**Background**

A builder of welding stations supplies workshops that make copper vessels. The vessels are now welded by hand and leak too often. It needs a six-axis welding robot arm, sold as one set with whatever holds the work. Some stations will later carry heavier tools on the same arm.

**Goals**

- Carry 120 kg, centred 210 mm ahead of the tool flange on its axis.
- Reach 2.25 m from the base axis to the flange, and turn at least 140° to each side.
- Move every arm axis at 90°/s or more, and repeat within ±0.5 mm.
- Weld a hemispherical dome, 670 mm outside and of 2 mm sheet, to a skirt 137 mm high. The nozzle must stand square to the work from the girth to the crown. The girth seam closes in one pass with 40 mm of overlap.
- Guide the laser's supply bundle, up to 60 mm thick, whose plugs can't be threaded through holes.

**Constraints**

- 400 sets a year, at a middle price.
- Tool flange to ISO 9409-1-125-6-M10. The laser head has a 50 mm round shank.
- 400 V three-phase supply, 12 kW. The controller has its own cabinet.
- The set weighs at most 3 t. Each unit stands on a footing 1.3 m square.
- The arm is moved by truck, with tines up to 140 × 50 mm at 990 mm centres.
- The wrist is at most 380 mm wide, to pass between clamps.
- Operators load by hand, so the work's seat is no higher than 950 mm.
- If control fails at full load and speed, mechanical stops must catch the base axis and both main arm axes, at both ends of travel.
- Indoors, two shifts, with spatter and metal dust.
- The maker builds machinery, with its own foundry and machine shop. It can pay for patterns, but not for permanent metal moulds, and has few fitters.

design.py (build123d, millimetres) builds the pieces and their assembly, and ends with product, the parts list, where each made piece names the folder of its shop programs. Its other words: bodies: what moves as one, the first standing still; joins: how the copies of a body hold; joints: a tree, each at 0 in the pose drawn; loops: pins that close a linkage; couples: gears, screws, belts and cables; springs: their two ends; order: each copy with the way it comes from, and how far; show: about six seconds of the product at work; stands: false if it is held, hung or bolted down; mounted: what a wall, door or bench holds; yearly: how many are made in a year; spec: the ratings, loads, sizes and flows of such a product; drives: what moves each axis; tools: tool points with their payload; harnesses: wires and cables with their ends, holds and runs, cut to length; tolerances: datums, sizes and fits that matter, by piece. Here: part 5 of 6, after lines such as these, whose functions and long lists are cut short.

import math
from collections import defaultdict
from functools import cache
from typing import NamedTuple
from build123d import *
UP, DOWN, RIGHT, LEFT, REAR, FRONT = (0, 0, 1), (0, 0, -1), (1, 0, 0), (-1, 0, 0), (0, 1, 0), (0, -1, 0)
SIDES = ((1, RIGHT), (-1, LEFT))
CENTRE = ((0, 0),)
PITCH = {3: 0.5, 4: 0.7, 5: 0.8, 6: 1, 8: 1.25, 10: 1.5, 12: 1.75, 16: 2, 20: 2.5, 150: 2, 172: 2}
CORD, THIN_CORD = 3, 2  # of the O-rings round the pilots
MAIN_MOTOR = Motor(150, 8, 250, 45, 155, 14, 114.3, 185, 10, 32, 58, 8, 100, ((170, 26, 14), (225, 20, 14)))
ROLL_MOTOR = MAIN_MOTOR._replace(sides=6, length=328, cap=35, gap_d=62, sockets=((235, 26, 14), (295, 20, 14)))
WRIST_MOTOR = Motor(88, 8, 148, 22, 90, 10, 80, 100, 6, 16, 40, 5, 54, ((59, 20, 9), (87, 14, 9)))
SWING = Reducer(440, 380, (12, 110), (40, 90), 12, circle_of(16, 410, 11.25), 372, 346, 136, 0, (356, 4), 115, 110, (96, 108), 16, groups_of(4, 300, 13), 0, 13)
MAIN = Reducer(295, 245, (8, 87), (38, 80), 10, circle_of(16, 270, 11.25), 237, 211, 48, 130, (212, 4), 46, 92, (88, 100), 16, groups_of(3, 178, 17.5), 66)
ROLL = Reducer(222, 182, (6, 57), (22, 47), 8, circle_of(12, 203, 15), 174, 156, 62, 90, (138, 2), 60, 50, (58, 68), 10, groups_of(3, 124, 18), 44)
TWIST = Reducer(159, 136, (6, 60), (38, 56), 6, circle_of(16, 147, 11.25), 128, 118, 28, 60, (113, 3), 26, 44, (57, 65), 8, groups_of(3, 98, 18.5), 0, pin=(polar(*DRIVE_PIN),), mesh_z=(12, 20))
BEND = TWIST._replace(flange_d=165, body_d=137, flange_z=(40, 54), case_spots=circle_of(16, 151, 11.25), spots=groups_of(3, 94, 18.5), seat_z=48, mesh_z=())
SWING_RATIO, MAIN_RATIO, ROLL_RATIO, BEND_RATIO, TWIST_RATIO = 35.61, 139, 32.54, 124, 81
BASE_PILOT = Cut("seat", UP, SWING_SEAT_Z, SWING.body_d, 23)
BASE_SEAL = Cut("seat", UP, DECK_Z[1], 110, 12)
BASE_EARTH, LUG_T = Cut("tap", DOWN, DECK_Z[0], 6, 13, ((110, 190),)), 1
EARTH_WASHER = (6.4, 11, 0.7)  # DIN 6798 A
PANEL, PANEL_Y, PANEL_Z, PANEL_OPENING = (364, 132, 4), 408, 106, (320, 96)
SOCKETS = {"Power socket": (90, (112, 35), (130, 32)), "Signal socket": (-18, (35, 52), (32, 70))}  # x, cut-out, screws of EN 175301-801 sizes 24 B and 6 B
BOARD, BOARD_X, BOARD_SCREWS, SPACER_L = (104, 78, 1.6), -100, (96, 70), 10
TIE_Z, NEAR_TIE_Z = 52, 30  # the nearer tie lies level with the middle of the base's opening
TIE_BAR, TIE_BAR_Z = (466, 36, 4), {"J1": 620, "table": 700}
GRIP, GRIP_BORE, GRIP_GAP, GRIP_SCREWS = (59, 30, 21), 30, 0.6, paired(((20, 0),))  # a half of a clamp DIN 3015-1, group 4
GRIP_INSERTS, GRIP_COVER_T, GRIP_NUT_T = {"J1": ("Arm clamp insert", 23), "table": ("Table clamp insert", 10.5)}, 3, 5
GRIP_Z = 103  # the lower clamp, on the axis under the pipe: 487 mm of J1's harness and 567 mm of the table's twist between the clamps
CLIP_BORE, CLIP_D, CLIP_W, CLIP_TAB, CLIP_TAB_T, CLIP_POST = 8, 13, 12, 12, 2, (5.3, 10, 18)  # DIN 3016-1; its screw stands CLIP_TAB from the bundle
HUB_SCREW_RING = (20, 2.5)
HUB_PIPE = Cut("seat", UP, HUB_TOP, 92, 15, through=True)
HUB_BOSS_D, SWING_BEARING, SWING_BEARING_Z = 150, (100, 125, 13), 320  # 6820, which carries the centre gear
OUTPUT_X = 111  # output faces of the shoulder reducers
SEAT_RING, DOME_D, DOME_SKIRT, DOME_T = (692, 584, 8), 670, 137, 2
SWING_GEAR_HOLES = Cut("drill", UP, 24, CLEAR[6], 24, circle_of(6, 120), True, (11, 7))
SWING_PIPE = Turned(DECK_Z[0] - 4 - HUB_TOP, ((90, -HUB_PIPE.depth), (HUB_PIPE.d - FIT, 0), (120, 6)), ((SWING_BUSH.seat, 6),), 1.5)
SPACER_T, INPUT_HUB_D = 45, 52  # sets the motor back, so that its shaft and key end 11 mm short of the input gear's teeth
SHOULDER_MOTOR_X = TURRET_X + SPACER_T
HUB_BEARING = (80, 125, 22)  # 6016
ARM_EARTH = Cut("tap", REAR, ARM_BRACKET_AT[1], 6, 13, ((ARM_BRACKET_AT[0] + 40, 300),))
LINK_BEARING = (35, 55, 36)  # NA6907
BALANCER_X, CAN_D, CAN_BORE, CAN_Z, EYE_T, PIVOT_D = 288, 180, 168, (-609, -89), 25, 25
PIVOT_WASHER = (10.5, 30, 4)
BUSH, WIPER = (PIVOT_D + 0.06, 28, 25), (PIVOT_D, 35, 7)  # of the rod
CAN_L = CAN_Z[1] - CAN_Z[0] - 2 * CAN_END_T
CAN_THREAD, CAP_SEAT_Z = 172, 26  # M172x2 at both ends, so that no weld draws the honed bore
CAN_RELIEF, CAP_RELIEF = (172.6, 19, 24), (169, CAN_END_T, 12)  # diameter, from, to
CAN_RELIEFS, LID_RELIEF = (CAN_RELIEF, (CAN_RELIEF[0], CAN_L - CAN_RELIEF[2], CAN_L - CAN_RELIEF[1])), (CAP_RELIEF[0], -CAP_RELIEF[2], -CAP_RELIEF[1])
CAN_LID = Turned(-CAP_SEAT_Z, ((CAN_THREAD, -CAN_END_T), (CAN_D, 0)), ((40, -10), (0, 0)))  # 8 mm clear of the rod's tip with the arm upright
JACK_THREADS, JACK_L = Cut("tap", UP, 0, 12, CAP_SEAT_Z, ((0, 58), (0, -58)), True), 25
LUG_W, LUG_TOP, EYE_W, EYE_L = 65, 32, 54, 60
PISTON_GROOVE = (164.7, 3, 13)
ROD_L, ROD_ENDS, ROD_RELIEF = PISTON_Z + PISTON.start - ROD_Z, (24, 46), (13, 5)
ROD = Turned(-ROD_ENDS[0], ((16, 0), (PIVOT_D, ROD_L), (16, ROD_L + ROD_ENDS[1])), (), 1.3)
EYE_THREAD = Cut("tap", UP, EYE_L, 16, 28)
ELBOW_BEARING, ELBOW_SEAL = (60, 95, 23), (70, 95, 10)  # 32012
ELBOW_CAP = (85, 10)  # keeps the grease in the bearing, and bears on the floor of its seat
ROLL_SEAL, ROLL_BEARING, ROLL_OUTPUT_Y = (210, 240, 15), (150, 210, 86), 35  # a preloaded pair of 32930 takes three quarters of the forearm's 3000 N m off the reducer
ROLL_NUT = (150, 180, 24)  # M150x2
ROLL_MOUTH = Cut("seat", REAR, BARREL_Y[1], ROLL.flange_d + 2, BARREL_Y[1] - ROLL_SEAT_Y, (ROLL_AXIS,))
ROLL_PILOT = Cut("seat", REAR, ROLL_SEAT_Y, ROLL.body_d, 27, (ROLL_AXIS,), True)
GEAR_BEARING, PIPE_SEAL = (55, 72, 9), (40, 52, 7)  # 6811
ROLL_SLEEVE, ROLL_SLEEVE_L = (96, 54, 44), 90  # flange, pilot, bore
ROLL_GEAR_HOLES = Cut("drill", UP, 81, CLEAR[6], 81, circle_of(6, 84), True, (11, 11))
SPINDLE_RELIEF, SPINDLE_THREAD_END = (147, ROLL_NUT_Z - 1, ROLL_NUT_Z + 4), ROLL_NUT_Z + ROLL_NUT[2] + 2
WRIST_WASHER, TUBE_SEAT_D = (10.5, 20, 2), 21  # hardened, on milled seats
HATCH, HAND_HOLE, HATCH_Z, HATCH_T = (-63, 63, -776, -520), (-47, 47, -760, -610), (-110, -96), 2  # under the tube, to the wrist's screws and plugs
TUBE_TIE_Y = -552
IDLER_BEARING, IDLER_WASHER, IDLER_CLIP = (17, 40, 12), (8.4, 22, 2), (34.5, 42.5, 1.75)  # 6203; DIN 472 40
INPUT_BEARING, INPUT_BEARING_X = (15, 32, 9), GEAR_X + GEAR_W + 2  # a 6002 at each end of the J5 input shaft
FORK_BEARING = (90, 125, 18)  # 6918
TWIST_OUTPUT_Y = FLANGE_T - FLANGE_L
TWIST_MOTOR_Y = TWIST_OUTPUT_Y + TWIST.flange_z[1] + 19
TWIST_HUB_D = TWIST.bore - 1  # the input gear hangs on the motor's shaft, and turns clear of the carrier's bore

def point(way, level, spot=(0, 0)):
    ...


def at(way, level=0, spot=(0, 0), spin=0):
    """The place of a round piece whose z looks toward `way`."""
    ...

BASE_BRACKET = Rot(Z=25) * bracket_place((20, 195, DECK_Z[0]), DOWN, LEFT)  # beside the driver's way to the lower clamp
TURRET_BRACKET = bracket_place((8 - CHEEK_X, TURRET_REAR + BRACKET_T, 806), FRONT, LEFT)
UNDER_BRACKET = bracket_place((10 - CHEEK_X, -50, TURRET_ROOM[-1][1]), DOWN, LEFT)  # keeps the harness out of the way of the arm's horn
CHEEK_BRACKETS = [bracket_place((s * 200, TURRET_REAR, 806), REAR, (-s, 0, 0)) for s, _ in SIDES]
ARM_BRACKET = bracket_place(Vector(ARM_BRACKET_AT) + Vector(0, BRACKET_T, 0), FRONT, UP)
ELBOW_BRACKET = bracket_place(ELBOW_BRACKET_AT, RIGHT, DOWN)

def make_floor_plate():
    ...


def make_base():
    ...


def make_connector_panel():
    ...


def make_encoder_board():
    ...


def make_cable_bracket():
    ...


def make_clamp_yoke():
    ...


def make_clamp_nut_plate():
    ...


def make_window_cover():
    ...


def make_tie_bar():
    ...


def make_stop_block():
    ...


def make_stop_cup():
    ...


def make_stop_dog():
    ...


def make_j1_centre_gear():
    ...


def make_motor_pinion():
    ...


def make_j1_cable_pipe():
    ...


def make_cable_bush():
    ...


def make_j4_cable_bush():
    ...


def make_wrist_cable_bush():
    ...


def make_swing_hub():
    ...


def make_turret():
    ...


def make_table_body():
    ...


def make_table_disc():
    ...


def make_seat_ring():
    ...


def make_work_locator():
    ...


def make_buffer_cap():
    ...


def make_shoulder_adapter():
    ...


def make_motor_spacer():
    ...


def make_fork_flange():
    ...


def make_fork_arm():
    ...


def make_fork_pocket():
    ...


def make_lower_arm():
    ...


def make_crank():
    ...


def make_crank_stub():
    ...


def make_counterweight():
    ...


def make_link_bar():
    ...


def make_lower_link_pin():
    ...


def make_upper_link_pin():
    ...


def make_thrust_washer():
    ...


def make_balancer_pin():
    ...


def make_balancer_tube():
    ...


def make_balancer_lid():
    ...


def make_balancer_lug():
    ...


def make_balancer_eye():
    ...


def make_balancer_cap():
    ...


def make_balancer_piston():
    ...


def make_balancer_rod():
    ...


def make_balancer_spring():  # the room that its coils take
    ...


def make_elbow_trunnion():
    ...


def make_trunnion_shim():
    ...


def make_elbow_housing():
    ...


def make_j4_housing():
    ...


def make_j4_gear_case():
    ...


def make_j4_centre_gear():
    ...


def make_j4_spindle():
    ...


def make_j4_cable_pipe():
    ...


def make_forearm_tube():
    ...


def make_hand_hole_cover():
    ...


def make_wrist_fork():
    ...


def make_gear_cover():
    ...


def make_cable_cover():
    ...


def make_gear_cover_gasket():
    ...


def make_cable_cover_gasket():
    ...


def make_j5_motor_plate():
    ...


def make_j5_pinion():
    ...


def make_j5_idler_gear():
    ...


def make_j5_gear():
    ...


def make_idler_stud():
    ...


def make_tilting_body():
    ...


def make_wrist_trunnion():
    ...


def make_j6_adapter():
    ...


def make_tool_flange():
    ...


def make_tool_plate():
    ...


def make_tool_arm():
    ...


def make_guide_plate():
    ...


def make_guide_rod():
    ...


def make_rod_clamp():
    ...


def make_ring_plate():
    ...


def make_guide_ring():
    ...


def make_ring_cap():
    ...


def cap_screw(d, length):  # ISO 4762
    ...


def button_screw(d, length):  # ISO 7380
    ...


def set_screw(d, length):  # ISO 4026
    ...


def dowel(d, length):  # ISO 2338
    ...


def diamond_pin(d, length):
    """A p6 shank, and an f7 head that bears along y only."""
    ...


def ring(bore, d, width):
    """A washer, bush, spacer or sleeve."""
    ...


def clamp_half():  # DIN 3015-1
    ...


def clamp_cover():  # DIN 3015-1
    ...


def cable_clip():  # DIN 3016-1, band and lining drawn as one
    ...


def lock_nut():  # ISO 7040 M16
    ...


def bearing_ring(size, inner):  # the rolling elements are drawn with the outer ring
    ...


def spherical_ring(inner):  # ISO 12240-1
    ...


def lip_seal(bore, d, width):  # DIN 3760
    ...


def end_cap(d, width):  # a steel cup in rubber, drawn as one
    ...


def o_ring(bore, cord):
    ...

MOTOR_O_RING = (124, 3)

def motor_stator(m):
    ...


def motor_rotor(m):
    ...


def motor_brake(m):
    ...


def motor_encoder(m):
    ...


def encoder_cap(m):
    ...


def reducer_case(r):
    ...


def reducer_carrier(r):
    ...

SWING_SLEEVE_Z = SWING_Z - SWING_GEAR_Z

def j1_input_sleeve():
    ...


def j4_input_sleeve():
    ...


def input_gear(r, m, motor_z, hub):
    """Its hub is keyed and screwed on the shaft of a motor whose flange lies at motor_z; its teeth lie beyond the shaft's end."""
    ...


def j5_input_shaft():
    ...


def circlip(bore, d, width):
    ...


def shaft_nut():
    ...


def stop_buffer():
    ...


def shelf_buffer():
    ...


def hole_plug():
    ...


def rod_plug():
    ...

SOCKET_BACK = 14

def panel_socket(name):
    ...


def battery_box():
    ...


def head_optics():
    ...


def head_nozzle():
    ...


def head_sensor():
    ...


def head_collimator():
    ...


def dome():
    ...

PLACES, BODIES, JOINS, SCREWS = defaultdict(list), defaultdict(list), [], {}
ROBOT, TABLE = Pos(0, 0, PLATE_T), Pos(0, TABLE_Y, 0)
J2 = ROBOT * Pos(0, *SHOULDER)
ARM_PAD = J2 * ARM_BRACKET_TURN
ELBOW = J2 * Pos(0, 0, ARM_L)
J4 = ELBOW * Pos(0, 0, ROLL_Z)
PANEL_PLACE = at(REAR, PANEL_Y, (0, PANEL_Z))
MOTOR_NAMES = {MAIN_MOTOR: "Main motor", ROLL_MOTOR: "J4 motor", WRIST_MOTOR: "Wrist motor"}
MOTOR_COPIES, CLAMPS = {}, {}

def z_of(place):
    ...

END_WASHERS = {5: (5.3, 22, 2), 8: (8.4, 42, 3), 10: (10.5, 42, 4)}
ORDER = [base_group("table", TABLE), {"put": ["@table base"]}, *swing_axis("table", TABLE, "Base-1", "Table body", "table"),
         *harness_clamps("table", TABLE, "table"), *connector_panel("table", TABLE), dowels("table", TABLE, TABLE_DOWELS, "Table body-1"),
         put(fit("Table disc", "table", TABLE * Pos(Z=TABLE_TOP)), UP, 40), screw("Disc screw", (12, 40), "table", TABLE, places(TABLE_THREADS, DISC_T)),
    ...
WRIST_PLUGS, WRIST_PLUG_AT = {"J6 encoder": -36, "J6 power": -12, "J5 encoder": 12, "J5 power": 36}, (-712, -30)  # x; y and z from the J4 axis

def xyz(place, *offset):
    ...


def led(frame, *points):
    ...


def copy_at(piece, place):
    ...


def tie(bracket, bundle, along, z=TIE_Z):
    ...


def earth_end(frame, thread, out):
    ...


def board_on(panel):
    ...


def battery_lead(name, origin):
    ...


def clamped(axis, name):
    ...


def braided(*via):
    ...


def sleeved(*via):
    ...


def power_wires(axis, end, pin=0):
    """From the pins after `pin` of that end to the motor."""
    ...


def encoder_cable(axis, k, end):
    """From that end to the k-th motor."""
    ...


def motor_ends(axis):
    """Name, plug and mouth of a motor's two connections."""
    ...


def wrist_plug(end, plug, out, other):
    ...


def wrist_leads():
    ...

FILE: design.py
def harness(name, origin, swing_l, exits, holds, runs, after):
    """From a connector panel through the hollow reducer to the tie bar, and on to the motors.
    swing_l: from the bar to the first motor's two plugs; exits: of each motor's two angled plugs, if it has them."""
    panel, swing = origin * PANEL_PLACE, next(iter(exits))
    board = board_on(panel)
    ends = {end: {"on": copy_at(piece, panel * Pos(x, 0, PANEL[2])), "by": "heavy-duty", "amps": amps, "at": xyz(panel, x, 0, PANEL[2] - SOCKET_BACK), "out": FRONT, "row": row,
                  "keyed": "coding pins"} for end, (piece, (x, *_)), amps, row in zip(("power", "signal"), SOCKETS.items(), (16, 10), (RIGHT, UP))}
    ends["bus"] = {"board": board, "ref": "J7"}
    ends["earth"] = earth_end(origin, BASE_EARTH, REAR)
    bus = [*(f"D{k}+" for k in range(1, 7)), "VIN", "VIN", "SENSE", *(f"D{k}-" for k in range(1, 7)), "GND", "GND", "SCREEN"]
    cables = [{"kind": "18x0.25 screened cable, twisted pairs", "d": 8.9, "from": "signal", "to": "bus",
               "cores": [[net, str(k), str(k), {"VIN": "red", "GND": "black", "SENSE": "orange", "SCREEN": "clear"}.get(net, "white" if "+" in net else "brown"),
                          0.3 if net in ("VIN", "GND") else 0.02] for k, net in enumerate(bus, 1)]}]
    wires = [["PE", "power.47", "earth.1", "4 mm2 green-yellow"]]
    for k, (axis, ways) in enumerate(exits.items(), 1):
        for (end, plug, mouth), way in zip(motor_ends(axis), ways):
            ends[end] = {"on": MOTOR_COPIES[axis][0], "by": plug, "at": xyz(mouth), "out": z_of(mouth), "exit": way} if way else wrist_plug(end, plug, REAR, f"Wrist.{end} plug")
        ends[f"{axis} board"] = {"board": board, "ref": f"J{k}", "keyed": "axis sleeve and lead length"}
        wires += power_wires(axis, "power", 7 * (k - 1))
        cables.append(encoder_cable(axis, k, f"{axis} board"))
    trunk = {"base": tie(origin * BASE_BRACKET, GRIP_INSERTS[swing][1], z_of(BASE_BRACKET * at(FRONT)), NEAR_TIE_Z)}
    trunk |= {hold: clamped(swing, hold) | {"after": f"@{swing} {hold} clamp"} for hold in ("yoke", "bar")}
    twist_l, bar_z = TIE_BAR_Z[swing] - GRIP_Z + TWIST_SLACK, TIE_BAR_Z[swing]
    return {"name": name, "after": after, "ends": ends, "holds": trunk | holds, "cables": cables, "wires": wires,
            "runs": [braided("power", 275, "base"), ["power", 165, "earth"], braided("base", 270, *led(origin, (-25, 110, 55), (-8, 50, 35)), "yoke", twist_l, "bar"),
                     *([f"{axis} board", 248 - 3 * k, *led(origin, (-135, 280, 85)), "base"] for k, axis in enumerate(exits)),
                     ["signal", 365, *led(origin, (-25, 275, 85), (-85, 290, 60)), "bus"],
                     sleeved("bar", swing_l[0], *led(origin, (50, -15, bar_z + 50), (115, -40, bar_z - 10)), f"{swing} power"),
                     ["bar", swing_l[1], *led(origin, (45, -25, bar_z + 58)), f"{swing} encoder"], *runs]}


SWING_EXITS, TWIST_SLACK = ((0, 1, 0.4), (0, 1, 1)), 5
ARM_HOLDS = {"J3 cheek": tie(ROBOT * CHEEK_BRACKETS[0], 11, UP), "J2 cheek": tie(ROBOT * CHEEK_BRACKETS[1], 11, UP), "under": tie(ROBOT * UNDER_BRACKET, 16, FRONT),
             "turret": tie(ROBOT * TURRET_BRACKET, 16, REAR), "arm": tie(ARM_PAD * ARM_BRACKET, 16, z_of(ARM_PAD * ARM_BRACKET)), "elbow": tie(ELBOW * ELBOW_BRACKET, 16, REAR),
             "tube": {"tie": "Forearm tube-1", "at": xyz(J4, 0, TUBE_TIE_Y, HATCH_Z[1] + 6.5), "along": FRONT}}
ARM_RUNS = [*(run for (s, _), axis in zip(SIDES, ("J3", "J2")) for run in (
                sleeved("bar", 350, *led(ROBOT, (s * 40, 5, 668), (s * 120, 40, 668), (s * 190, 62, 725)), f"{axis} cheek", 340, f"{axis} power"),
                [f"{axis} cheek", 390, *led(ROBOT, (s * 280, 40, 880), (s * 400, -20, 890)), f"{axis} encoder"])),
            sleeved("bar", 215, *led(ROBOT, (-30, 10, 685), (-85, 5, 722)), "under", 175, *led(ROBOT, (-101, -105, 767)), "turret",
                    800, *led(J2, (-102, 300, -110), (-103, 370, 50), (-100, 250, 230)), "arm",
                    858, *led(J2, (-55, -70, 330), (-10, -70, 700), (-30, -50, 870)), "elbow",
                    1450, *led(ELBOW, (-98, 230, 90), (-100, 350, 190), (-60, 400, 260), (0, 320, 234), (0, 200, 230), (0, -20, 230), (0, -300, 190)), "tube"),
            sleeved("elbow", 410, *led(ELBOW, (-95, 195, 115)), "J4 power"), ["elbow", 560, *led(ELBOW, (-85, 230, 62), (-97, 400, 70), (-100, 455, 130)), "J4 encoder"],
            *(braided("tube", length, end) if "power" in end else ["tube", length, end] for end, length in zip(WRIST_PLUGS, (150, 130, 145, 135)))]
HARNESSES = [harness("Arm", ROBOT, (310, 265), {"J1": SWING_EXITS, "J2": ((1, 0, -0.3), (1, 0, -1.3)), "J3": ((-1, 0, -0.3), (-1, 0, -1.3)), "J4": (FRONT, REAR),
                                                "J5": (None, None), "J6": (None, None)}, ARM_HOLDS, ARM_RUNS, "@J4 motor"),
             harness("Table", TABLE, (385, 325), {"table": SWING_EXITS}, {}, [], "Tie bar-1"), battery_lead("Arm battery", ROBOT), battery_lead("Table battery", TABLE), wrist_leads()]
HARNESSES[0]["ends"]["arm earth"] = earth_end(ARM_PAD, ARM_EARTH, DOWN)  # the other links that carry cables are earthed by their motors
HARNESSES[0]["wires"].append(["PE", "power.47", "arm earth.1", "2.5 mm2 flex green-yellow"])
HARNESSES[0]["runs"].append(["arm", 120, "arm earth"])

# ---- Pieces

YELLOW, BLACK, GREY = "#f7e600 paint", "black paint", "dark grey paint"
IRON, MILD, S355, C45, SHEET = "ductile iron", "mild steel S235", "structural steel S355", "steel C45", "steel DC01"
ALLOY, GEAR_STEEL, ALU, CAST_ALU = "alloy steel 42CrMo4", "case-hardening steel 16MnCr5", "aluminium 6061-T6", "aluminium A356"
MADE = {
    "Floor plate": (MILD, "#f4f0ec paint"), "Base": ("cast iron", GREY), "Connector panel": (SHEET, GREY), "Encoder board": ("FR4", "green plastic"),
    "Cable bracket": (SHEET, "zinc steel"), "Tie bar": (MILD, YELLOW), "Stop block": (C45, "blackened steel"), "J1 centre gear": (GEAR_STEEL, "steel"),
    "Motor pinion": (GEAR_STEEL, "steel"), "J1 cable pipe": (C45, "blackened steel"), "Cable bush": ("acetal (POM)", "white plastic"), "Swing hub": (IRON, YELLOW),
    "Turret": (IRON, YELLOW), "Window cover": (SHEET, BLACK), "Shoulder adapter": (S355, YELLOW), "Fork flange": (S355, BLACK), "Fork arm": (MILD, BLACK),
    "Fork pocket": (MILD, BLACK), "Lower arm": (IRON, YELLOW), "Crank": (IRON, YELLOW), "Crank stub": (ALLOY, "steel"), "Counterweight": ("cast iron", YELLOW),
    "Link bar": (IRON, YELLOW), "Lower link pin": (ALLOY, "blackened steel"), "Upper link pin": (ALLOY, "blackened steel"),
    "Thrust washer": ("phosphor bronze", "bronze"), "Balancer pin": (ALLOY, "blackened steel"), "Balancer tube": (S355, YELLOW), "Balancer lid": (S355, YELLOW),
    "Balancer lug": (S355, YELLOW), "Balancer eye": (S355, YELLOW), "Balancer cap": (S355, YELLOW), "Balancer piston": (S355, "blackened steel"),
    "Balancer rod": (C45, "chrome"), "Balancer spring": ("spring steel", BLACK), "Elbow trunnion": (ALLOY, "blackened steel"),
    "Elbow housing": (IRON, YELLOW), "J4 housing": (IRON, YELLOW), "J4 gear case": (CAST_ALU, YELLOW), "J4 centre gear": (GEAR_STEEL, "steel"),
    "J4 spindle": (C45, "blackened steel"), "J4 cable pipe": (C45, "blackened steel"), "Forearm tube": (CAST_ALU, YELLOW), "Wrist fork": (CAST_ALU, YELLOW),
    "Gear cover": (CAST_ALU, YELLOW), "Cable cover": (CAST_ALU, YELLOW), "Gear cover gasket": ("rubber NBR", "black rubber"),
    "Cable cover gasket": ("rubber NBR", "black rubber"), "J5 motor plate": (ALU, "aluminium"), "J5 pinion": (GEAR_STEEL, "steel"),
    "J5 idler gear": (GEAR_STEEL, "steel"), "J5 gear": (GEAR_STEEL, "steel"), "Idler stud": (ALLOY, "steel"), "Tilting body": (IRON, BLACK),
    "Wrist trunnion": (C45, "blackened steel"), "J6 adapter": (C45, "blackened steel"), "Tool flange": (ALLOY, "nickel"), "Tool plate": (ALU, "aluminium"),
    "Tool arm": (ALU, "aluminium"), "Guide plate": (ALU, "aluminium"), "Guide rod": (ALU, "aluminium"), "Rod clamp": (ALU, "aluminium"),
    "Ring plate": (ALU, "aluminium"), "Guide ring": (ALU, "aluminium"), "Table body": (IRON, YELLOW), "Table disc": (MILD, YELLOW), "Seat ring": (ALU, "aluminium"),
    "Work locator": (ALU, "aluminium"), "Stop dog": (ALLOY, "blackened steel"), "Trunnion shim": (SHEET, "steel"), "Stop cup": (MILD, "blackened steel"),
    "J4 cable bush": ("acetal (POM)", "white plastic"), "Wrist cable bush": ("acetal (POM)", "white plastic"), "Hand hole cover": (SHEET, YELLOW),
    "Ring cap": (ALU, "aluminium"), "Motor spacer": (ALU, BLACK), "Clamp yoke": (MILD, "zinc steel"), "Clamp nut plate": (MILD, "zinc steel"),
    "Buffer cap": (C45, "blackened steel"),
}
PIECES = {name: {"folder": name.lower().replace(" ", "_"), "material": material, "finish": finish} for name, (material, finish) in MADE.items()}


def buy(name, what, finish="steel", material="steel", **more):
    PIECES[name] = {"bought": what, "finish": finish, "material": material, **more}


def tapped(d, spots, z0, z1, male=False):
    return [{"male": male, "d": d, "pitch": PITCH[d], "from": [*spot, z0], "to": [*spot, z1]} for spot in spots]


PIECES["Balancer tube"]["threads"] = tapped(CAN_THREAD, CENTRE, 0, CAN_RELIEF[1]) + tapped(CAN_THREAD, CENTRE, CAN_L, CAN_L - CAN_RELIEF[1])
PIECES["Balancer lid"]["threads"] = tapped(CAN_THREAD, CENTRE, CAN_LID.start, LID_RELIEF[1], True)
PIECES["Balancer cap"]["threads"] = tapped(CAN_THREAD, CENTRE, CAP_SEAT_Z, CAP_RELIEF[2], True)
PIECES["Balancer eye"]["threads"] = tapped(EYE_THREAD.d, CENTRE, EYE_L, EYE_L - EYE_THREAD.depth)
PIECES["J4 spindle"]["threads"] = tapped(ROLL_NUT[0], CENTRE, SPINDLE_THREAD_END, SPINDLE_RELIEF[2], True)
PIECES["Balancer rod"]["threads"] = tapped(16, CENTRE, ROD.start, -ROD_RELIEF[1], True) + tapped(16, CENTRE, ROD_L + ROD_ENDS[1], ROD_L + ROD_RELIEF[1], True)

for m, what, grams in ((MAIN_MOTOR, "AC servo motor 400 V 4.5 kW 28 N m, 76 at peak, 3000 rpm, with shaft seal, 24 V brake 35 N m and absolute encoder", (19500, 7500, 3200, 400, 200)),
                       (ROLL_MOTOR, "AC servo motor 400 V 2.5 kW 12 N m, 36 at peak, 3000 rpm, with shaft seal, 24 V brake 16 N m and absolute encoder", (13500, 4500, 2400, 400, 200)),
                       (WRIST_MOTOR, "AC servo motor 400 V 1.5 kW 5.3 N m, 16 at peak, 4000 rpm, with shaft seal, 24 V brake 8 N m, absolute encoder and screened leads", (3000, 1300, 700, 150, 50))):
    name = MOTOR_NAMES[m]
    buy(f"{name} stator", what, BLACK, grams=grams[0])
    buy(f"{name} rotor", what, grams=grams[1], threads=tapped(m.end_screw, CENTRE, -m.shaft_l, 2.6 * m.end_screw - m.shaft_l))
    buy(f"{name} brake", what, "zinc steel", grams=grams[2])
    buy(f"{name} encoder", what, "aluminium", "aluminium", grams=grams[3])
    buy(f"{name} cap", what, "#e60000 plastic", "PBT-GF30", grams=grams[4])

for name, r, drive, threads, what, grams in (
        ("J1", SWING, "sleeve", tapped(6, SWING_GEAR_HOLES.spots, SWING_SLEEVE_Z, SWING_SLEEVE_Z + 16), f"hollow cycloidal reducer RV-320C, {SWING_RATIO}:1, 3136 N m", (31000, 44000, 4500)),
        ("Main", MAIN, "gear", [], f"cycloidal reducer RV-380N, {MAIN_RATIO}:1, 3724 N m", (17000, 26300, 700)),
        ("J4", ROLL, "sleeve", tapped(6, ROLL_GEAR_HOLES.spots, ROLL_SLEEVE_L, ROLL_SLEEVE_L - 14), f"hollow cycloidal reducer RV-50C, {ROLL_RATIO}:1, 490 N m", (5800, 7700, 1100)),
        ("J5", BEND, "shaft", [], f"two-stage cycloidal reducer of size 25 with input shaft, {BEND_RATIO}:1, 500 N m", (2200, 3900, 360)),
        ("J6", TWIST, "gear", [], f"cycloidal reducer RV-42N, {TWIST_RATIO}:1, 412 N m", (2200, 4000, 130))):
    what += ", with main bearings and rim seal"
    buy(f"{name} reducer case", what, "blackened steel", grams=grams[0])
    buy(f"{name} reducer carrier", what, grams=grams[1], threads=[] if r.seat_z else tapped(r.screw, r.spots, 0, 2 * r.screw))
    buy(f"{name} reducer input {drive}", what, grams=grams[2], threads=threads)

for name, what, grams in (("Hub", "ball bearing 6016-2RS C3 80x125x22", 850), ("Link", "needle roller bearing NA6907-2RS 35x55x36", 310),
                          ("Elbow", "tapered roller bearing 32012 60x95x23", 590), ("J4", "tapered roller bearings 32930, matched back to back with preload, 150x210x86", 8400),
                          ("J4 gear", "ball bearing 6811 C3 55x72x9", 80), ("Fork", "ball bearing 6918-2RS C3 90x125x18", 570), ("Idler", "ball bearing 6203 17x40x12", 65),
                          ("J1 gear", "ball bearing 6820 C3 100x125x13", 310), ("J5 input", "ball bearing 6002 15x32x9", 30),
                          ("Pivot", "sealed maintenance-free spherical plain bearing GE 25 UK-2RS 25x42x20", 120)):
    buy(f"{name} bearing inner ring", what, grams=round(0.3 * grams))
    buy(f"{name} bearing outer ring", what, grams=round(0.7 * grams))

for name, size in (("J1 pipe seal", "90x110x12"), ("Elbow seal", "70x95x10"), ("J4 seal", "210x240x15"), ("J4 pipe seal", "40x52x7")):
    buy(name, f"radial shaft seal DIN 3760 {size}", "black rubber", "rubber NBR")
O_RINGS = dict((SWING.o_ring, MAIN.o_ring, ROLL.o_ring, BEND.o_ring, HUB_SCREW_RING, (HUB_PIPE.d, THIN_CORD), (MAIN.body_d, THIN_CORD),
                *((pilot.d, CORD) for pilot in (BASE_PILOT, ROLL_PILOT, ROLL_MOUTH))))
for bore, cord in O_RINGS.items():
    buy(f"O-ring {bore}", f"ORING {bore}x{cord}", "black rubber", "rubber NBR")
buy("Bearing cap", "rubber-coated sealing cap {}x{}".format(*ELBOW_CAP), "black rubber", "rubber NBR")
buy("Motor O-ring", "ORING {}x{}".format(*MOTOR_O_RING), "black rubber", "rubber NBR")
buy("Stop buffer", "polyurethane stop buffer 46x18 with steel washer", "black rubber", "TPU")
buy("Shelf buffer", "polyurethane stop buffer 80x80, 92 Shore A, with steel base plate", "#e0c020 plastic", "TPU")
buy("Spacer O-ring", f"ORING {MAIN_MOTOR.pilot}x{THIN_CORD}", "black rubber", "rubber NBR")
buy("Harness clamp half", f"clamp half DIN 3015-1, group 4, bore {GRIP_BORE}", "aluminium", "aluminium")
buy("Clamp cover plate", "cover plate DIN 3015-1, group 4", "zinc steel")
for name, bore in GRIP_INSERTS.values():
    buy(name, f"slit rubber cable insert {bore}x{GRIP_BORE}x{GRIP[1]}", "black rubber", "rubber NBR")
buy("Cable clip", f"rubber-lined cable clip DIN 3016-1 {CLIP_BORE}x{CLIP_W}", "zinc steel")
buy("Clip post", "spacer sleeve {}x{}x{}".format(*CLIP_POST), "zinc steel")
buy("Hole plug", "ribbed rubber blanking plug 50", "black rubber", "rubber NBR")
buy("Balancer bush", "self-lubricating PTFE-lined plain bush 25x28x25", "bronze", "bronze")
buy("Rod wiper", "rod wiper seal {}x{}x{}".format(*WIPER), "black rubber", "rubber NBR")
buy("J4 lock nut", "self-locking bearing nut M150x2, 180x24, with face holes", threads=tapped(ROLL_NUT[0], CENTRE, 0, ROLL_NUT[2]))
buy("Idler circlip", "circlip DIN 472 40x1.75", "blackened steel", "spring steel", flexible=True)
buy("Idler washer", "hardened shaft end washer {}x{}x{}".format(*IDLER_WASHER), "blackened steel")
buy("Pivot washer", "shaft end washer {}x{}x{}".format(*PIVOT_WASHER), "blackened steel")
buy("Diamond pin 4", "relieved locating pin 4x12, hardened")
buy("Piston guide band", "PTFE guide tape 9.8 x 1.5, cut from the coil", "white plastic", "PTFE", flexible=True)
buy("Power socket", "heavy-duty panel socket 24 B, 46 poles and earth, 500 V 16 A", "grey paint", "aluminium", grams=330)
buy("Signal socket", "heavy-duty panel socket 6 B, 24 poles, 250 V 10 A, coded", "grey paint", "aluminium", grams=180)
buy("Battery box", "battery box with lid, 3 AA cells, 4.5 V, for encoder backup", "black plastic", "ABS", grams=120)
buy("Dome", "workpiece: spun copper dome, 670 across", "copper", "copper", prop=True)
buy("Dome skirt", "workpiece: rolled copper ring, 670 across, to be welded to the dome", "copper", "copper", prop=True)
buy("Rod plug", "ribbed plug for tube 35x3", "light grey plastic", "LDPE")
buy("Diamond pin 8", "relieved locating pin 8x24, hardened")
buy("Diamond pin 10", "relieved locating pin 10x20, hardened")
buy("Diamond pin 12", "relieved locating pin 12x30, hardened")
buy("Earth lock washer", "serrated lock washer DIN 6798 A 6.4")
buy("Board spacer", "spacer sleeve 3.2x6x10", "nickel", "brass")
for name, finish, grams in (("optics", "aluminium", 1100), ("nozzle", "blackened steel", 400), ("sensor block", "#ff8c14 paint", 1200), ("collimator", BLACK, 1500)):
    buy(f"Laser head {name}", "laser welding head with collimator, seam sensor and nozzle", finish, "aluminium", grams=grams)
for size, washer in END_WASHERS.items():
    buy(f"End washer M{size}", "shaft end washer {}x{}x{}".format(*washer), "blackened steel")
for name, what in (("Dowel 4", "ISO2338 4x12"), ("Dowel 8", "ISO2338 8x24"), ("Dowel 12", "ISO2338 12x30"), ("Small grease plug", "ISO4026 M6x6"), ("Wrist screw washer", "ISO7089 M10"),
                   ("Grease plug", "ISO4026 M10x12"), ("Head set screw", "ISO4026 M8x25"), ("Piston nut", "ISO7040 M16"), ("Jacking screw", f"ISO4026 M12x{JACK_L}"),
                   ("Buffer screw", "ISO7380 M8x16")):
    PIECES[name] = {"bought": what}
for name, size in SCREWS.items():
    PIECES[name] = {"bought": "ISO4762 M{}x{}".format(*size), "finish": "blackened steel"}


def copies(name, shape):
    return [place * shape for place in PLACES[name]]


def screws(name):
    return copies(name, cap_screw(*SCREWS[name]))


if __name__ == "__main__":
    assembly = Compound(children=[
        *copies("Floor plate", make_floor_plate()),  # Floor plate
        *copies("Base", make_base()),  # Base
        *copies("Connector panel", make_connector_panel()),  # Connector panel
        *copies("Encoder board", make_encoder_board()),  # Encoder board
        *copies("Cable bracket", make_cable_bracket()),  # Cable bracket
        *copies("Tie bar", make_tie_bar()),  # Tie bar
        *copies("Stop block", make_stop_block()),  # Stop block
        *copies("J1 centre gear", make_j1_centre_gear()),  # J1 centre gear
        *copies("Motor pinion", make_motor_pinion()),  # Motor pinion
        *copies("J1 cable pipe", make_j1_cable_pipe()),  # J1 cable pipe
        *copies("Cable bush", make_cable_bush()),  # Cable bush
        *copies("Swing hub", make_swing_hub()),  # Swing hub
        *copies("Turret", make_turret()),  # Turret
        *copies("Window cover", make_window_cover()),  # Window cover
        *copies("Shoulder adapter", make_shoulder_adapter()),  # Shoulder adapter

        *copies("Fork flange", make_fork_flange()),  # Fork flange
        *copies("Fork arm", make_fork_arm()),  # Fork arm
        *copies("Fork pocket", make_fork_pocket()),  # Fork pocket
        *copies("Lower arm", make_lower_arm()),  # Lower arm
        *copies("Crank", make_crank()),  # Crank
        *copies("Crank stub", make_crank_stub()),  # Crank stub
        *copies("Counterweight", make_counterweight()),  # Counterweight
        *copies("Link bar", make_link_bar()),  # Link bar
        *copies("Lower link pin", make_lower_link_pin()),  # Lower link pin
        *copies("Upper link pin", make_upper_link_pin()),  # Upper link pin
        *copies("Thrust washer", make_thrust_washer()),  # Thrust washer
        *copies("Balancer pin", make_balancer_pin()),  # Balancer pin
        *copies("Balancer tube", make_balancer_tube()),  # Balancer tube
        *copies("Balancer lid", make_balancer_lid()),  # Balancer lid
        *copies("Balancer lug", make_balancer_lug()),  # Balancer lug
        *copies("Balancer eye", make_balancer_eye()),  # Balancer eye
        *copies("Balancer cap", make_balancer_cap()),  # Balancer cap
        *copies("Balancer piston", make_balancer_piston()),  # Balancer piston
        *copies("Balancer rod", make_balancer_rod()),  # Balancer rod
        *copies("Balancer spring", make_balancer_spring()),  # Balancer spring
        *copies("Elbow trunnion", make_elbow_trunnion()),  # Elbow trunnion
        *copies("Elbow housing", make_elbow_housing()),  # Elbow housing
        *copies("J4 housing", make_j4_housing()),  # J4 housing
        *copies("J4 gear case", make_j4_gear_case()),  # J4 gear case
        *copies("J4 centre gear", make_j4_centre_gear()),  # J4 centre gear
        *copies("J4 spindle", make_j4_spindle()),  # J4 spindle
        *copies("J4 cable pipe", make_j4_cable_pipe()),  # J4 cable pipe
        *copies("Forearm tube", make_forearm_tube()),  # Forearm tube
        *copies("Wrist fork", make_wrist_fork()),  # Wrist fork
        *copies("Gear cover", make_gear_cover()),  # Gear cover
        *copies("Cable cover", make_cable_cover()),  # Cable cover
        *copies("Gear cover gasket", make_gear_cover_gasket()),  # Gear cover gasket
        *copies("Cable cover gasket", make_cable_cover_gasket()),  # Cable cover gasket
        *copies("J5 motor plate", make_j5_motor_plate()),  # J5 motor plate
        *copies("J5 pinion", make_j5_pinion()),  # J5 pinion
        *copies("J5 idler gear", make_j5_idler_gear()),  # J5 idler gear
        *copies("J5 gear", make_j5_gear()),  # J5 gear
        *copies("Idler stud", make_idler_stud()),  # Idler stud
        *copies("Tilting body", make_tilting_body()),  # Tilting body
        *copies("Wrist trunnion", make_wrist_trunnion()),  # Wrist trunnion
        *copies("J6 adapter", make_j6_adapter()),  # J6 adapter
        *copies("Tool flange", make_tool_flange()),  # Tool flange
        *copies("Tool plate", make_tool_plate()),  # Tool plate
        *copies("Tool arm", make_tool_arm()),  # Tool arm
        *copies("Guide plate", make_guide_plate()),  # Guide plate
        *copies("Guide rod", make_guide_rod()),  # Guide rod
        *copies("Rod clamp", make_rod_clamp()),  # Rod clamp
        *copies("Ring plate", make_ring_plate()),  # Ring plate
        *copies("Guide ring", make_guide_ring()),  # Guide ring
        *copies("Table body", make_table_body()),  # Table body
        *copies("Table disc", make_table_disc()),  # Table disc
        *copies("Seat ring", make_seat_ring()),  # Seat ring
        *copies("Work locator", make_work_locator()),  # Work locator
        *copies("Stop dog", make_stop_dog()),  # Stop dog
        *copies("Trunnion shim", make_trunnion_shim()),  # Trunnion shim
        *copies("Stop cup", make_stop_cup()),  # Stop cup
        *copies("Buffer cap", make_buffer_cap()),  # Buffer cap
        *copies("J4 cable bush", make_j4_cable_bush()),  # J4 cable bush
        *copies("Wrist cable bush", make_wrist_cable_bush()),  # Wrist cable bush
        *copies("Hand hole cover", make_hand_hole_cover()),  # Hand hole cover
        *copies("Ring cap", make_ring_cap()),  # Ring cap
        *copies("Motor spacer", make_motor_spacer()),  # Motor spacer
        *copies("Clamp yoke", make_clamp_yoke()),  # Clamp yoke
        *copies("Clamp nut plate", make_clamp_nut_plate()),  # Clamp nut plate
        *copies("Main motor stator", motor_stator(MAIN_MOTOR)),  # Main motor stator
        *copies("Main motor rotor", motor_rotor(MAIN_MOTOR)),  # Main motor rotor
        *copies("Main motor brake", motor_brake(MAIN_MOTOR)),  # Main motor brake
        *copies("Main motor encoder", motor_encoder(MAIN_MOTOR)),  # Main motor encoder
        *copies("Main motor cap", encoder_cap(MAIN_MOTOR)),  # Main motor cap
        *copies("J4 motor stator", motor_stator(ROLL_MOTOR)),  # J4 motor stator
        *copies("J4 motor rotor", motor_rotor(ROLL_MOTOR)),  # J4 motor rotor
        *copies("J4 motor brake", motor_brake(ROLL_MOTOR)),  # J4 motor brake
        *copies("J4 motor encoder", motor_encoder(ROLL_MOTOR)),  # J4 motor encoder
        *copies("J4 motor cap", encoder_cap(ROLL_MOTOR)),  # J4 motor cap
        *copies("Wrist motor stator", motor_stator(WRIST_MOTOR)),  # Wrist motor stator
        *copies("Wrist motor rotor", motor_rotor(WRIST_MOTOR)),  # Wrist motor rotor
        *copies("Wrist motor brake", motor_brake(WRIST_MOTOR)),  # Wrist motor brake
        *copies("Wrist motor encoder", motor_encoder(WRIST_MOTOR)),  # Wrist motor encoder
        *copies("Wrist motor cap", encoder_cap(WRIST_MOTOR)),  # Wrist motor cap
        *copies("J1 reducer case", reducer_case(SWING)),  # J1 reducer case
        *copies("J1 reducer carrier", reducer_carrier(SWING)),  # J1 reducer carrier
        *copies("Main reducer case", reducer_case(MAIN)),  # Main reducer case
        *copies("Main reducer carrier", reducer_carrier(MAIN)),  # Main reducer carrier
        *copies("J4 reducer case", reducer_case(ROLL)),  # J4 reducer case
        *copies("J4 reducer carrier", reducer_carrier(ROLL)),  # J4 reducer carrier
        *copies("J5 reducer case", reducer_case(BEND)),  # J5 reducer case
        *copies("J5 reducer carrier", reducer_carrier(BEND)),  # J5 reducer carrier
        *copies("J6 reducer case", reducer_case(TWIST)),  # J6 reducer case
        *copies("J6 reducer carrier", reducer_carrier(TWIST)),  # J6 reducer carrier
        *copies("J1 reducer input sleeve", j1_input_sleeve()),  # J1 reducer input sleeve
        *copies("Main reducer input gear", input_gear(MAIN, MAIN_MOTOR, SHOULDER_MOTOR_X - OUTPUT_X, INPUT_HUB_D)),  # Main reducer input gear
        *copies("J4 reducer input sleeve", j4_input_sleeve()),  # J4 reducer input sleeve
        *copies("J5 reducer input shaft", j5_input_shaft()),  # J5 reducer input shaft
        *copies("J6 reducer input gear", input_gear(TWIST, WRIST_MOTOR, TWIST_MOTOR_Y - TWIST_OUTPUT_Y, TWIST_HUB_D)),  # J6 reducer input gear
        *copies("Hub bearing inner ring", bearing_ring(HUB_BEARING, True)),  # Hub bearing inner ring
        *copies("Hub bearing outer ring", bearing_ring(HUB_BEARING, False)),  # Hub bearing outer ring
        *copies("Link bearing inner ring", bearing_ring(LINK_BEARING, True)),  # Link bearing inner ring
        *copies("Link bearing outer ring", bearing_ring(LINK_BEARING, False)),  # Link bearing outer ring
        *copies("Elbow bearing inner ring", bearing_ring(ELBOW_BEARING, True)),  # Elbow bearing inner ring
        *copies("Elbow bearing outer ring", bearing_ring(ELBOW_BEARING, False)),  # Elbow bearing outer ring
        *copies("J4 bearing inner ring", bearing_ring(ROLL_BEARING, True)),  # J4 bearing inner ring
        *copies("J4 bearing outer ring", bearing_ring(ROLL_BEARING, False)),  # J4 bearing outer ring
        *copies("J4 gear bearing inner ring", bearing_ring(GEAR_BEARING, True)),  # J4 gear bearing inner ring
        *copies("J4 gear bearing outer ring", bearing_ring(GEAR_BEARING, False)),  # J4 gear bearing outer ring
        *copies("Fork bearing inner ring", bearing_ring(FORK_BEARING, True)),  # Fork bearing inner ring
        *copies("Fork bearing outer ring", bearing_ring(FORK_BEARING, False)),  # Fork bearing outer ring
        *copies("Idler bearing inner ring", bearing_ring(IDLER_BEARING, True)),  # Idler bearing inner ring
        *copies("Idler bearing outer ring", bearing_ring(IDLER_BEARING, False)),  # Idler bearing outer ring
        *copies("J1 gear bearing inner ring", bearing_ring(SWING_BEARING, True)),  # J1 gear bearing inner ring
        *copies("J1 gear bearing outer ring", bearing_ring(SWING_BEARING, False)),  # J1 gear bearing outer ring
        *copies("J5 input bearing inner ring", bearing_ring(INPUT_BEARING, True)),  # J5 input bearing inner ring
        *copies("J5 input bearing outer ring", bearing_ring(INPUT_BEARING, False)),  # J5 input bearing outer ring
        *copies("Pivot bearing inner ring", spherical_ring(True)),  # Pivot bearing inner ring
        *copies("Pivot bearing outer ring", spherical_ring(False)),  # Pivot bearing outer ring
        *copies("J4 lock nut", shaft_nut()),  # J4 lock nut
        *copies("Idler circlip", circlip(*IDLER_CLIP)),  # Idler circlip
        *copies("Idler washer", ring(*IDLER_WASHER)),  # Idler washer
        *copies("Pivot washer", ring(*PIVOT_WASHER)),  # Pivot washer
        *copies("Wrist screw washer", ring(*WRIST_WASHER)),  # Wrist screw washer
        *copies("Rod wiper", lip_seal(*WIPER)),  # Rod wiper
        *copies("Small grease plug", set_screw(6, 6)),  # Small grease plug
        *copies("Dowel 4", dowel(4, 12)),  # Dowel 4
        *copies("Diamond pin 4", diamond_pin(4, 12)),  # Diamond pin 4
        *copies("J1 pipe seal", lip_seal(SWING_PIPE.outside[0][0], BASE_SEAL.d, BASE_SEAL.depth)),  # J1 pipe seal
        *copies("Elbow seal", lip_seal(*ELBOW_SEAL)),  # Elbow seal
        *copies("Bearing cap", end_cap(*ELBOW_CAP)),  # Bearing cap
        *copies("J4 seal", lip_seal(*ROLL_SEAL)),  # J4 seal
        *copies("J4 pipe seal", lip_seal(*PIPE_SEAL)),  # J4 pipe seal
        *copies("O-ring 20", o_ring(20, O_RINGS[20])),  # O-ring 20
        *copies("O-ring 92", o_ring(92, O_RINGS[92])),  # O-ring 92
        *copies("O-ring 113", o_ring(113, O_RINGS[113])),  # O-ring 113
        *copies("O-ring 138", o_ring(138, O_RINGS[138])),  # O-ring 138
        *copies("O-ring 182", o_ring(182, O_RINGS[182])),  # O-ring 182
        *copies("O-ring 212", o_ring(212, O_RINGS[212])),  # O-ring 212
        *copies("O-ring 224", o_ring(224, O_RINGS[224])),  # O-ring 224
        *copies("O-ring 245", o_ring(245, O_RINGS[245])),  # O-ring 245
        *copies("O-ring 356", o_ring(356, O_RINGS[356])),  # O-ring 356
        *copies("O-ring 380", o_ring(380, O_RINGS[380])),  # O-ring 380
        *copies("Motor O-ring", o_ring(*MOTOR_O_RING)),  # Motor O-ring
        *copies("Stop buffer", stop_buffer()),  # Stop buffer
        *copies("Buffer screw", button_screw(8, 16)),  # Buffer screw
        *copies("Shelf buffer", shelf_buffer()),  # Shelf buffer
        *copies("Spacer O-ring", o_ring(MAIN_MOTOR.pilot, THIN_CORD)),  # Spacer O-ring
        *copies("Jacking screw", set_screw(JACK_THREADS.d, JACK_L)),  # Jacking screw
        *copies("Harness clamp half", clamp_half()),  # Harness clamp half
        *copies("Clamp cover plate", clamp_cover()),  # Clamp cover plate
        *copies("Arm clamp insert", ring(GRIP_INSERTS["J1"][1], GRIP_BORE + GRIP_GAP, GRIP[1])),  # Arm clamp insert
        *copies("Table clamp insert", ring(GRIP_INSERTS["table"][1], GRIP_BORE + GRIP_GAP, GRIP[1])),  # Table clamp insert
        *copies("Cable clip", cable_clip()),  # Cable clip
        *copies("Clip post", ring(*CLIP_POST)),  # Clip post
        *copies("Hole plug", hole_plug()),  # Hole plug
        *copies("Grease plug", set_screw(10, 12)),  # Grease plug
        *copies("Balancer bush", ring(*BUSH)),  # Balancer bush
        *copies("Piston nut", lock_nut()),  # Piston nut
        *copies("Piston guide band", ring(PISTON_GROOVE[0], CAN_BORE - 0.3, 9.8)),  # Piston guide band
        *copies("Power socket", panel_socket("Power socket")),  # Power socket
        *copies("Signal socket", panel_socket("Signal socket")),  # Signal socket
        *copies("Battery box", battery_box()),  # Battery box
        *copies("Board spacer", ring(3.2, 6, SPACER_L)),  # Board spacer
        *copies("Laser head optics", head_optics()),  # Laser head optics
        *copies("Laser head nozzle", head_nozzle()),  # Laser head nozzle
        *copies("Laser head sensor block", head_sensor()),  # Laser head sensor block
        *copies("Laser head collimator", head_collimator()),  # Laser head collimator
        *copies("Head set screw", set_screw(8, 25)),  # Head set screw
        *copies("Dome", dome()),  # Dome
        *copies("Dome skirt", ring(DOME_D - 2 * DOME_T, DOME_D, DOME_SKIRT)),  # Dome skirt
        *copies("Rod plug", rod_plug()),  # Rod plug
        *copies("Earth lock washer", ring(*EARTH_WASHER)),  # Earth lock washer
        *copies("Diamond pin 8", diamond_pin(8, 24)),  # Diamond pin 8
        *copies("Diamond pin 12", diamond_pin(12, 30)),  # Diamond pin 12
        *copies("Dowel 8", dowel(8, 24)),  # Dowel 8
        *copies("Diamond pin 10", diamond_pin(10, 20)),  # Diamond pin 10
        *copies("Dowel 12", dowel(12, 30)),  # Dowel 12
        *copies("End washer M5", ring(*END_WASHERS[5])),  # End washer M5
        *copies("End washer M8", ring(*END_WASHERS[8])),  # End washer M8
        *copies("End washer M10", ring(*END_WASHERS[10])),  # End washer M10
        *screws("Wrist motor screw"),  # Wrist motor screw
        *screws("Shoulder motor screw"),  # Shoulder motor screw
        *screws("Motor screw"),  # Motor screw
        *screws("J6 draw screw, thread lock"),  # J6 draw screw, thread lock
        *screws("Draw screw, thread lock"),  # Draw screw, thread lock
        *screws("Sheet screw, thread lock"),  # Sheet screw, thread lock
        *screws("Earth screw"),  # Earth screw
        *screws("J1 case screw"),  # J1 case screw
        *screws("Stop block screw"),  # Stop block screw
        *screws("Centre gear screw"),  # Centre gear screw
        *screws("Pipe screw"),  # Pipe screw
        *screws("J1 output screw"),  # J1 output screw
        *screws("Socket screw"),  # Socket screw
        *screws("Board screw"),  # Board screw
        *screws("Shelf buffer screw, thread lock"),  # Shelf buffer screw, thread lock
        *screws("Dog screw, thread lock"),  # Dog screw, thread lock
        *screws("Yoke screw, thread lock"),  # Yoke screw, thread lock
        *screws("Harness clamp screw"),  # Harness clamp screw
        *screws("Clip screw, thread lock"),  # Clip screw, thread lock
        *screws("Short clip screw, thread lock"),  # Short clip screw, thread lock
        *screws("Main output screw"),  # Main output screw
        *screws("Main case screw"),  # Main case screw
        *screws("Counterweight screw"),  # Counterweight screw
        *screws("Trunnion screw, thread lock"),  # Trunnion screw, thread lock
        *screws("J6 case screw"),  # J6 case screw
        *screws("Tool flange screw"),  # Tool flange screw
        *screws("J5 case screw"),  # J5 case screw
        *screws("J5 output screw"),  # J5 output screw
        *screws("Wrist trunnion screw"),  # Wrist trunnion screw
        *screws("Motor plate screw"),  # Motor plate screw
        *screws("J4 housing screw"),  # J4 housing screw
        *screws("Wrist screw"),  # Wrist screw
        *screws("Spindle screw"),  # Spindle screw
        *screws("J4 case screw"),  # J4 case screw
        *screws("J4 output screw"),  # J4 output screw
        *screws("J4 gear screw"),  # J4 gear screw
        *screws("Gear case screw"),  # Gear case screw
        *screws("Fork pocket screw"),  # Fork pocket screw
        *screws("Cover screw"),  # Cover screw
        *screws("Short cover screw"),  # Short cover screw
        *screws("Tool arm screw, thread lock"),  # Tool arm screw, thread lock
        *screws("Tool screw"),  # Tool screw
        *screws("Guide screw"),  # Guide screw
        *screws("Ring screw"),  # Ring screw
        *screws("Clamp screw"),  # Clamp screw
        *screws("Disc screw"),  # Disc screw
        *screws("Locator screw"),  # Locator screw
        *screws("Base screw"),  # Base screw
        *screws("Idler screw, thread lock"),  # Idler screw, thread lock
        *screws("Hand hole screw, thread lock"),  # Hand hole screw, thread lock
        *screws("End screw M5, thread lock"),  # End screw M5, thread lock
        *screws("End screw M8, thread lock"),  # End screw M8, thread lock
        *screws("End screw M10, thread lock"),  # End screw M10, thread lock
    ])


# ---- Axes and drives

def hinge(name, on, moves, place, axis, **more):
    return {"name": name, "type": "hinge", "on": on, "moves": moves, "at": tuple(place.position), "axis": axis, **more}


def spins(body, on, place, axis):
    return hinge(body, on, body, place, axis)


def geared(follows, drive, ratio, *between, **more):
    return {"follows": follows, "drive": drive, "ratio": ratio, "between": between, **more}


def over_dome(side, *angles, seconds, **more):
    """A pose with the nozzle square to the dome, right (1) or left (-1) of its crown."""
    return {"move": {f"J{k}": angle * (side if k in (1, 4, 6) else 1) for k, angle in enumerate(angles, 1)}, "seconds": seconds, **more}


def bores(*cuts, in_line=(), threads=()):
    """Seats and pin holes to H7, and the places of the threads round them. in_line: seats of bearings that share one axis."""
    middle = lambda cut, spot: tuple(point(cut.way, cut.level - sum(cut.way) * min(cut.depth / 2, 40), spot))
    return {"general": "ISO 2768-mK", "features": [*({"at": middle(cut, spot), "d": cut.d, "size": "H7", "position": 0.05 if cut in in_line else 0.1 if cut.kind == "ream" else 0.15, "ra": 1.6}
                                                     for cut in (*cuts, *in_line) for spot in cut.spots),
                                                   *({"at": middle(cut, spot), "d": cut.d, "position": 0.2} for cut in threads for spot in cut.spots)]}


def journals(piece, *steps, tracks=(), inside=(), grade="H7", ra=1.6):
    """Those steps of a turned piece to h6. tracks: steps under a seal's lip, hardened and plunge-ground free of lead (DIN 3760); inside: steps of its bore, to `grade` and `ra`."""
    skin = lambda line, k: (line[k][0] / 2, 0, (line[k][1] + (line[k - 1][1] if k else piece.start)) / 2)
    return {"general": "ISO 2768-mK", "features": [*({"at": skin(piece.outside, k), "size": "h6", "ra": 0.8} for k in steps),
                                                   *({"at": skin(piece.outside, k), "size": "h8", "ra": 0.4} for k in tracks),
                                                   *({"at": skin(piece.inside, k), "size": grade, "ra": ra} for k in inside)]}
